**Product**
A flexible shaft coupling that joins a servo motor to a ball screw, end to end, without backlash.

**Who needs it and why**
Machine builders lose positioning accuracy to play and wind-up between motor and screw. Their shafts are never quite in line, and a rigid joint wears out the bearings.

**Must fit**
- Two 22 mm shafts (0/-0.013 mm), each with a 6 x 6 x 20 mm key to DIN 6885-1
- Shaft ends 25 to 35 mm apart
- Housing bore 65 mm; coupling no longer than 85 mm
- Tightened with a hand tool through a window in the housing's side

**Targets**
- Torque: 12 Nm reversing, 25 Nm one way, 50 Nm in an emergency stop
- No backlash; torsional stiffness at least 100 Nm per degree
- Misalignment, all at once: 1.5 degrees, 0.25 mm parallel, 0.5 mm axial
- Side load on the shaft bearings at full parallel offset: under 150 N
- 6,000 rpm continuous, with no planned replacement
- Balance grade G 16 at that speed, without balancing each coupling
- Mass under 400 g

**Environment**
Inside a closed housing: dry, some oil mist, -20 to 80 °C.

**Volume and cost**
- 2,000 a year
- Works cost under 60 euros, complete

**Maker**
A general precision engineering firm. It has or can buy in sheet and tube forming, machining, moulding, casting, forging, welding, bonding, heat treatment, plating and other finishes, and the usual catalogue parts.

# The design

**Stiff one way, soft every other way**

The brief pulls in two directions. In twist the coupling must hold 100 Nm per degree, which is 5,730 Nm/rad. Sideways it must give 0.25 mm for less than 150 N. At 6,000 rpm, misalignment flexes it 360,000 times an hour, so the flexing part must live below its endurance limit.

An elastomer spider between jaws is the cheap answer. In a 65 mm housing its pads sit at a radius of about 25 mm at most. Pads that give 5,730 Nm/rad there have a combined tangential stiffness of 5,730/0.025² = 9.2 kN/mm. About half of that resists a parallel offset, so 0.25 mm costs over 1 kN. The spider is out.

Packs of thin steel discs are stiff enough, but one pack takes only an angle and a little axial movement. Parallel offset needs two packs, a spacer between them and a ring of bolts for each, and the cost aim speaks against all those pieces.

A corrugated metal tube does the whole job in one piece. In twist it is a thin tube of large diameter; in bending its folds open and close. I choose a bellows with a hub at each end.

**The bellows**

I draw it for 2 degrees, 0.30 mm and 0.75 mm, to have something in hand. It has four folds at 5 mm pitch, 57 mm outside and 38 mm inside. The ratio of 1.5 is as far as I want to stretch the tube in forming.

The wall is 0.6 mm in total. At 50 Nm the shear at the root is 50,000/(2π x 19.3² x 0.6) = 36 MPa, which is low. Bending decides the wall's make-up. A solid 0.6 mm wall would be 25 times as stiff in bending as five free plies of 0.12 mm (0.6³ against 5 x 0.12³), and would see five times the bending stress for the same movement. So it is five plies, free to slide on each other and seam-welded together only at the ends.

The material is stainless steel 304, which forms well and hardens as it is worked. Nested tubes are hydroformed together, then re-rolled to round the crests and size the roots. The half fold at each end is rolled down into a straight cuff, which is sized in a ring to 49.98 mm, give or take 0.02. I leave the bellows unannealed to keep the strength that forming gives it.

**Gripping a keyed shaft without play**

A key alone rattles. A 6 mm key can be 0.03 mm under size and its keyway 0.015 mm over, and 0.045 mm at 11 mm radius is 0.23 degrees of backlash. Friction must therefore carry the torque, with the key as a reserve. A tapered clamping ring grips well, but its screws run along the shaft and the window is at the side. A split hub with one screw across the slit suits the window.

The screw is an M8 x 20 cap screw, 19.5 mm from the shaft's axis. At 21 Nm it pulls about 21/(0.2 x 0.008) = 13 kN. In the screw's plane the slit ends 18.6 mm behind the axis, so the jaws hinge in the metal beyond, at about 23.6 mm. The lever raises the force on the shaft to 13 x (19.5 + 23.6)/23.6 = 23.7 kN. With friction of 0.15, the grip is 0.15 x 23,700 x 0.022 = 78 Nm. Bending the jaws takes a little of that, and pressure wrapped round the shaft gives some back.

An M6 could pull as hard, but its smaller head would press on the aluminium at about 290 MPa, where the M8 gives 170. An M10 head is 16 mm across and would leave 0.6 mm on each side in a jaw 17.2 mm wide. The M8's 13.5 mm counterbore leaves 1.85 mm. The 20 mm length gives nearly 14 mm of full thread; a 25 mm screw would stand out of the rim. The rim is 57.2 mm across, which just covers the screw head, by 0.1 mm.

**Keeping the clamp away from the bellows**

If the slit ran the full length of the hub, tightening would squeeze the bellows' seat out of round. A cross slit, 17.2 mm from the end face and 1.6 mm wide, parts the jaws from an inner ring. It ends 6 mm behind the axis, and the uncut metal there carries torque into the ring. Past the jaws the bore opens to 23 mm, so that only the jaws touch the shaft.

The lengthwise slit is cut by a 100 mm saw. Its arc runs out at the far edge of the end face and leaves a bridge behind the bore that joins the jaws.

**Aluminium hubs, steel bellows**

Steel hubs could be welded to the bellows, but each would weigh about 325 g where aluminium weighs 117 g, and two of them break the mass limit. I estimate lasting tension of about 300 MPa at the bridge's tip and 400 MPa under the screw's seat. That is beyond 6061-T6, which yields near 275 MPa, so the hubs are 7075-T6, which yields at about 500.

Aluminium and stainless steel don't fusion-weld soundly, so the cuff is bonded with heat-cured epoxy into a recess 6 mm deep. A land of 50 H7, 1.2 mm long, centres the cuff at the floor. Above it the wall stands off and leaves a 0.16 mm glue line. Over the 3.5 mm where both walls run straight, 50 Nm gives 50,000/(2π x 25² x 3.5) = 3.6 MPa in shear.

**Making 4,000 hubs a year**

Both ends use the same hub, the second turned end for end, so there is one set of tooling and one stock item. It is turned from bar, with bore, seat, rim and inner face in one chucking so that they run true together. Bore and seat are turned larger by what the anodising takes up, the bore to finish no more than 0.013 mm over 22. The keyway is broached while the hub is still rigid. Then the screw hole is milled, drilled and tapped, from a flat counterbore floor that starts the drill square.

A blind hole, 6 mm across and 14 mm deep, balances hub, screw and half a key; one drilled hole replaces a balancing step on every coupling. The slits come last, with stock saws. The hubs are tumbled and anodised black.

**Assembly**

Seats and cuffs are abraded and degreased. The first hub goes on a mandrel, with epoxy on its recess wall, and the cuff is pushed to the floor; surplus glue gathers inside the cuff, clear of the folds. The second hub, coated the same way, follows, slits in line. The joint cures with the bellows at its free length, so the floors set the length: 2 x 20.7 + 34.6 = 76 mm. The screws go in last.

**Check against the brief**

- Shafts and keys: met. With ends 35 mm apart each shaft enters 20.5 mm and fills the jaws. At 25 mm it stands 4.8 mm into the bellows, with 8 mm of radial room, or 5.5 mm over the key.
- Size: met as drawn, 57.2 mm across in a 65 mm bore and 76 mm long against 85, screws included.
- Tightening from the side: met if the window lets a straight 6 mm hex key in, 19.5 mm off the shaft's axis, to one side for the first hub and to the other for the second. The heads face opposite ways, so the fitter turns the shaft between them.
- Torque: 78 Nm of grip against 50, by calculation for clean, dry shafts; slip to be tested, also with a film of oil. If the clamp did slip, a square-ended key that lies wholly inside the hub would bear 50,000/(11 x 2.5 x 18.4) = 99 MPa. I estimate that the bellows buckles at 80 to 90 Nm, also to be tested.
- Backlash: none by design, as long as the clamp holds.
- Stiffness: to be tested. I estimate 560 Nm per degree for the bellows alone; hubs and glue lower that.
- Misalignment: room met. The crests close by 1.74 mm at my larger figures, and the first one stands 2.25 mm from the hub's face.
- Side load: estimated at 75 to 95 N for 0.30 mm; to be measured.
- Life: to be tested. At 2 degrees and 0.30 mm I estimate about 210 MPa alternating at the end root. That uses nearly all that annealed 304 allows; the margin rests on the cold-worked wall.
- Speed: met for strength. The rim runs at 18 m/s, which stresses it by about 1 MPa.
- Balance: met for the fits, by calculation; the whole is not yet met at worst, and is also to be tested on samples. G 16 allows 8.4 g mm. At worst, and all lined up, shaft play uses 0.013 x 330 = 4.3, the bellows' play in its seats 0.0325 x 74 = 2.4 and the seats' own error of place 0.015 x 74 = 1.1, together 7.8. Bores up to 0.03 mm over size and cuffs held only to 0.04 mm either way could use 12, so I pay for the closer fits. Little is left for other errors: two screws 0.1 mm out of place the same way add about 3 g mm, which on top of the worst fits would exceed the limit, at 10.8. The screws' seats have only the general tolerance so far; before release they need a closer one, and the sum must be done again with it. A key of another length adds 1.5 g mm per millimetre.
- Mass: met as drawn, about 330 g against 400.
- Temperature: to be tested, chiefly on the epoxy.
- Environment: not yet met, as the hubs are sound only while dry and a cooling housing can sweat. The lasting tension in the jaws is above the level at which 7075-T6 can crack by stress corrosion across the grain, so the anodising must stay whole. The T73 temper resists this better, but yields too close to the 400 MPa under the screw. A cracked hub can drop the load of an upright axis, and the screw's head scuffs the anodising, so before release the hubs must change to T73 with more metal under the screw's seat and in the bridge. That makes the rim larger and heavier and the jaws stiffer, so size, mass, balance and grip must be worked out again. The model doesn't yet have these hub changes.
- Cost: not costed, and the cuffs' seam weld and the close fits of bores and cuffs need their own prices. One hub for both ends, sawn slits, a single catalogue screw per hub and balance by design all serve the aim.

design.py (build123d, millimetres) builds the pieces and their assembly, and ends with product, the parts list, where each made piece names the folder of its shop programs. Its other words: bodies: what moves as one, the first standing still; joins: how the copies of a body hold; joints: a tree, each at 0 in the pose drawn; holds_by: the pair that keeps a setting, or hand, or load; flexible: thin and springy; springs: their two ends; order: each copy with the way it comes from, and how far; show: about six seconds of the product at work; stands: false if it is held, hung or bolted down; comes_out: pulls right out; spins: how it spins; flexes: a piece that bends as the hinge; part_of: the larger machine; yearly: how many are made in a year; spec: the ratings, loads, sizes and flows of such a product; turn: leaves its place by turning; tolerances: datums, sizes and fits that matter, by piece.

FILE: design.py
"""Bellows shaft coupling: two keyed clamp hubs, bonded to the cuffs of a stainless bellows."""
from math import radians, sin, sqrt

from build123d import *

OD, LENGTH = 57.2, 76

# Hub: the end face is z = 0, the slit opens to +y, keyway and screw head lie to +x
HUB_W, CLAMP_W = 26.7, 17.2
END_CHAMFER, INNER_CHAMFER, EDGE = 0.8, 1.2, 0.5
BORE, KEY_W, KEY_DEPTH = 22, 6, 2.8  # keyed hub 22, keyway to DIN 6885-1
RELIEF_D = 23  # only the jaws touch the shaft
RECESS_D, RECESS_DEPTH, CORNER_R = 50, 6, 0.4  # an open seat for the cuff, as the lathe cuts no face groove
PILOT_L, GLUE_LINE = 1.2, 0.15  # a land at the floor centres the cuff; above it the wall stands off for the epoxy
SLIT = 1.6
SAW_D = 100  # the slit's floor is this saw's arc, which leaves the jaws a bridge
WEB_Y = -6  # the cross slit ends here, behind the keyway
BALANCE_D, BALANCE_DEPTH, BALANCE_AT = 6, 14, (-15, 10)  # balances hub, screw and half of a 6 x 6 x 20 key (ISO 21940-32)

# Clamp screw, ISO 4762 M8
SCREW_D, SCREW_PITCH, HEAD_D, HEAD_H, SOCKET_AF, SOCKET_DEPTH = 8, 1.25, 13, 8, 6, 4
SCREW_L = 20
SCREW_Y, SCREW_Z, SEAT_X = 19.5, CLAMP_W / 2, 4.5
COUNTERBORE_D, LIP_R = 13.5, 0.25
CLEARANCE_D = 8.4

# Bellows: nested plies that slide on each other, drawn as one wall; the radii of the bends are those of its middle
BELLOWS_OD, FOLDS, PITCH = 57, 4, 5
PLIES, PLY = 5, 0.12  # thin for the flexing, many for the torque, seam-welded together round each cuff
BELLOWS_ID, KNEE_R = 38, 1
CUFF_PLAY, CUFF_CHAMFER = 0.02, 0.3

# Ratings: 15 Nm reversing, 30 Nm one way and 60 Nm static, at this bend, offset and end float
BEND, OFFSET, FLOAT = 2, 0.3, 0.75
SCREW_TORQUE = 21  # Nm, for 13 kN across the slit

R = OD / 2
FLOOR_Z = HUB_W - RECESS_DEPTH
WALL = PLIES * PLY
FOLD_R = PITCH / 4
CUFF_OD = RECESS_D - CUFF_PLAY
BELLOWS_L = LENGTH - 2 * FLOOR_Z
FORMED_L = (FOLDS + 1) * PITCH  # the folds, and a half fold at each end that is rolled down to a cuff
SPAN = OFFSET / sin(radians(BEND / 2))
SLIT_DEPTH = CLAMP_W + SLIT / 2
SAW_Z = SLIT_DEPTH - SAW_D / 2
SAW_Y = sqrt((SAW_D / 2) ** 2 - SAW_Z**2) - (R - END_CHAMFER)  # the arc runs out at the far edge of the end face
SEAT = Plane((SEAT_X, SCREW_Y, SCREW_Z), x_dir=(0, 0, -1), z_dir=(1, 0, 0))


def make_hub():
    with BuildPart() as hub:
        with BuildSketch(Plane.XZ) as section:
            pilot, wall = RECESS_D / 2, RECESS_D / 2 + GLUE_LINE
            Polygon((BORE / 2, 0), (R, 0), (R, HUB_W), (wall, HUB_W), (wall, FLOOR_Z + PILOT_L + 2 * GLUE_LINE),
                    (pilot, FLOOR_Z + PILOT_L), (pilot, FLOOR_Z), (RELIEF_D / 2, FLOOR_Z),
                    (RELIEF_D / 2, CLAMP_W + (RELIEF_D - BORE) / 2), (BORE / 2, CLAMP_W), align=None)
            end_face, _, _, floor, _, _, inner_face = section.vertices().sort_by(Axis.X).group_by(Axis.Y)
            (bore_edge, end_rim), (relief_edge, corner), (mouth, inner_rim) = end_face, floor, inner_face
            chamfer(end_rim, END_CHAMFER)
            chamfer(inner_rim, INNER_CHAMFER)
            chamfer([bore_edge, relief_edge, mouth], EDGE)
            fillet(corner, CORNER_R)
        revolve(axis=Axis.Z)

        with BuildSketch():  # keyway
            Rectangle(BORE / 2 + KEY_DEPTH, KEY_W, align=(Align.MIN, Align.CENTER))
        extrude(amount=HUB_W, mode=Mode.SUBTRACT)

        with BuildSketch(SEAT):  # counterbore
            Circle(COUNTERBORE_D / 2)
        extrude(amount=R, mode=Mode.SUBTRACT)
        fillet(hub.edges(Select.LAST).filter_by(GeomType.BSPLINE), LIP_R)
        with BuildSketch(SEAT):  # clearance hole in the near jaw
            Circle(CLEARANCE_D / 2)
        extrude(amount=-SEAT_X, mode=Mode.SUBTRACT)
        with BuildSketch(SEAT):  # thread through the far jaw
            Circle(SCREW_D / 2)
        extrude(amount=-OD, mode=Mode.SUBTRACT)

        with BuildSketch(Plane.YZ):  # lengthwise slit
            with Locations((SAW_Y, SAW_Z)):
                Circle(SAW_D / 2)
                Rectangle(R, SAW_D, align=(Align.MIN, Align.CENTER))
        extrude(amount=SLIT / 2, both=True, mode=Mode.SUBTRACT)
        with Locations((0, WEB_Y, CLAMP_W)):  # cross slit
            Box(2 * OD, OD, SLIT, align=(Align.CENTER, Align.MIN, Align.MIN), mode=Mode.SUBTRACT)

        with BuildSketch(Plane.XY.offset(FLOOR_Z)):  # balancing hole; it ends in a flat bottom
            with Locations(BALANCE_AT):
                Circle(BALANCE_D / 2)
        extrude(amount=-BALANCE_DEPTH, mode=Mode.SUBTRACT)
    return hub.part


def bellows_line():
    """The middle of the wall as (radius, z), from cuff to cuff; the first root lies half a pitch above z = 0."""
    crest = (BELLOWS_OD - WALL) / 2 - FOLD_R
    root = (BELLOWS_ID + WALL) / 2 + FOLD_R
    cuff = (CUFF_OD - WALL) / 2
    roots = [(i + 0.5) * PITCH for i in range(FOLDS + 1)]
    with BuildLine() as line:
        for z in roots:
            CenterArc((root, z), FOLD_R, 90, 180)
        for z in roots[:-1]:
            Line((root, z + FOLD_R), (crest, z + FOLD_R))
            CenterArc((crest, z + PITCH / 2), FOLD_R, -90, 180)
            Line((crest, z + PITCH - FOLD_R), (root, z + PITCH - FOLD_R))
        for z, way in ((roots[0], -1), (roots[-1], 1)):
            shoulder, end = z + way * FOLD_R, (FORMED_L + way * BELLOWS_L) / 2
            FilletPolyline((root, shoulder), (cuff, shoulder), (cuff, end), radius=KNEE_R)
    return line.wire()


def make_bellows():
    line = bellows_line()
    with BuildPart() as bellows:
        with BuildSketch(Plane.XZ) as section:
            trace(line, line_width=WALL)
            first_end, *_, last_end = section.vertices().sort_by(Axis.X).group_by(Axis.Y)
            chamfer([first_end[-1], last_end[-1]], CUFF_CHAMFER)
        revolve(axis=Axis.Z)
    return bellows.part


def make_screw():
    with BuildPart() as screw:
        Cylinder(HEAD_D / 2, HEAD_H, align=(Align.CENTER, Align.CENTER, Align.MIN))
        Cylinder(SCREW_D / 2, SCREW_L, align=(Align.CENTER, Align.CENTER, Align.MAX))
        rims = screw.edges().filter_by(GeomType.CIRCLE).sort_by(Axis.Z)
        chamfer([rims[0], rims[-1]], SCREW_D / 10)
        with BuildSketch(Plane.XY.offset(HEAD_H)):
            RegularPolygon(SOCKET_AF / 2, 6, major_radius=False)
        extrude(amount=-SOCKET_DEPTH, mode=Mode.SUBTRACT)
    return screw.part


# The second hub is the first turned end for end: slits in line, screw heads opposite
MIDDLE = Plane((0, 0, R), x_dir=(0, 0, 1), z_dir=(1, 0, 0)).location
LEFT = MIDDLE * Pos(0, 0, -LENGTH / 2)
RIGHT = MIDDLE * Rot(0, 180, 0) * Pos(0, 0, -LENGTH / 2)
LEFT_SEAT, RIGHT_SEAT = LEFT * SEAT.location, RIGHT * SEAT.location

if __name__ == "__main__":
    hub, bellows, screw = make_hub(), make_bellows(), make_screw()
    assembly = Compound(children=[
        LEFT * hub,  # Hub-1
        RIGHT * hub,  # Hub-2
        MIDDLE * Pos(0, 0, -FORMED_L / 2) * bellows,  # Bellows-1
        LEFT_SEAT * screw,  # Clamp screw, thread lock-1
        RIGHT_SEAT * screw,  # Clamp screw, thread lock-2
    ])

product = {
    "name": "Bellows shaft coupling with keyed clamp hubs",
    "yearly": 2000,
    "part_of": "servo drive",
    "stands": False,  # the two shafts carry it
    "pieces": {
        "Hub": {"folder": "hub", "material": "aluminium 7075-T6", "finish": "black anodised",
                "threads": [{"male": False, "d": SCREW_D, "pitch": SCREW_PITCH,
                             "from": [-SLIT / 2, SCREW_Y, SCREW_Z], "to": [-sqrt(R**2 - SCREW_Y**2), SCREW_Y, SCREW_Z]}]},
        "Bellows": {"folder": "bellows", "material": "stainless steel 304", "finish": "stainless steel", "flexible": True},
        "Clamp screw, thread lock": {"bought": f"ISO4762 M{SCREW_D}x{SCREW_L}", "finish": "blackened steel"},  # class 12.9, nylon patch
    },
    "bodies": {"driving hub": ["Hub-1"], "bellows": ["Bellows-1"], "driven hub": ["Hub-2"],
               "left screw": ["Clamp screw, thread lock-1"], "right screw": ["Clamp screw, thread lock-2"]},
    "joins": [["Bellows-1", "Hub-1", "glue"], ["Bellows-1", "Hub-2", "glue"]],  # heat-cured epoxy; the surplus gathers on the floor, inside the cuff
    "joints": [
        {"name": "bend", "type": "hinge", "on": "driving hub", "moves": "bellows", "at": [-SPAN / 2, 0, R], "axis": [0, 1, 0],
         "range": [-BEND / 2, BEND / 2], "flexes": "Bellows-1"},
        {"name": "float", "type": "turn-slide", "on": "bellows", "moves": "driven hub", "at": [SPAN / 2, 0, R], "axis": [1, 0, 0],
         "about": [0, 1, 0], "range": {"slide": [-FLOAT, FLOAT], "turn": [-BEND / 2, BEND / 2]}, "holds_by": "load"},
        # 0 is the head seated; on a shaft the screw goes a third of a turn further and springs the jaws shut by 0.4
        {"name": "left clamp", "type": "screw", "on": "driving hub", "moves": "left screw", "at": LEFT_SEAT.position, "axis": [0, 0, 1],
         "pitch": SCREW_PITCH, "range": [0, 360 * SCREW_L / SCREW_PITCH], "comes_out": True},
        {"name": "right clamp", "type": "screw", "on": "driven hub", "moves": "right screw", "at": RIGHT_SEAT.position, "axis": [0, 0, -1],
         "pitch": SCREW_PITCH, "range": [0, 360 * SCREW_L / SCREW_PITCH], "comes_out": True},
    ],
    "spins": {"axis": [1, 0, 0], "at": [0, 0, R]},  # it turns with the machine's shafts, not freely
    "springs": [{"copy": "Bellows-1", "from": ["driving hub", [-BELLOWS_L / 2, -(CUFF_OD - WALL) / 2, R]],
                 "to": ["driven hub", [BELLOWS_L / 2, -(CUFF_OD - WALL) / 2, R]]}],  # at its free length, with no preload
    "order": [  # seats and cuffs are abraded and degreased; the floors set the length, and a mandrel through both bores the line
        {"put": ["Hub-1"]},
        {"put": ["Bellows-1"], "from": [1, 0, 0], "travel": 15},
        {"put": ["Hub-2"], "from": [1, 0, 0], "travel": 15},
        {"put": ["Clamp screw, thread lock-1"], "from": [0, 0, 1], "travel": 45},
        {"put": ["Clamp screw, thread lock-2"], "from": [0, 0, -1], "travel": 45},
    ],
    "show": [
        {"move": {"left clamp": 540, "right clamp": 540}, "seconds": 0.7},
        {"move": {"left clamp": 0, "right clamp": 0}, "seconds": 0.8},
        {"move": {"bend": BEND / 2, "float.turn": BEND / 2}, "seconds": 0.4},
        {"move": {"float.turn": -BEND / 2}, "seconds": 0.4},
        {"move": {"bend": 0, "float.turn": 0, "float.slide": FLOAT}, "seconds": 0.4},
        {"move": {"float.slide": -FLOAT}, "seconds": 0.4},
        {"move": {"float.slide": 0}, "seconds": 0.2},
        {"move": {"spin": 720}, "seconds": 3, "steady": True},
    ],
    "spec": {"size": [LENGTH, OD, OD], "grams": 330, "rpm": 10000, "celsius": [-40, 93],
             "mates": [["Hub-1", f"keyed hub {BORE}"], ["Hub-2", f"keyed hub {BORE}"]],
             # The rated torque passes from bore to bore and has no joint to be stated on, so only the screws' is listed
             "loads": [{"joint": joint, "newton_metres": SCREW_TORQUE} for joint in ("left clamp", "right clamp")]},
    # The keyway is JS9 on its width; here each flank has a band
    "tolerances": {"Hub": {"general": "ISO 2768-mK", "datums": [[0, -R / 2, FLOOR_Z], [0, 0, SCREW_Z]],
                           "features": [{"at": [0, 0, SCREW_Z], "d": BORE, "size": [0, 0.013], "ra": 0.8},
                                        {"at": [0, 0, FLOOR_Z + PILOT_L / 2], "d": RECESS_D, "size": "H7", "position": 0.03},
                                        *({"at": [BORE / 2 + KEY_DEPTH / 2, side * KEY_W / 2, SCREW_Z], "place": 0.015} for side in (-1, 1))]},
                   "Bellows": {"features": [{"at": [0, 0, (FORMED_L + way * (BELLOWS_L - PILOT_L)) / 2], "d": CUFF_OD,
                                             "size": [-CUFF_PLAY, CUFF_PLAY]} for way in (-1, 1)]}},
}
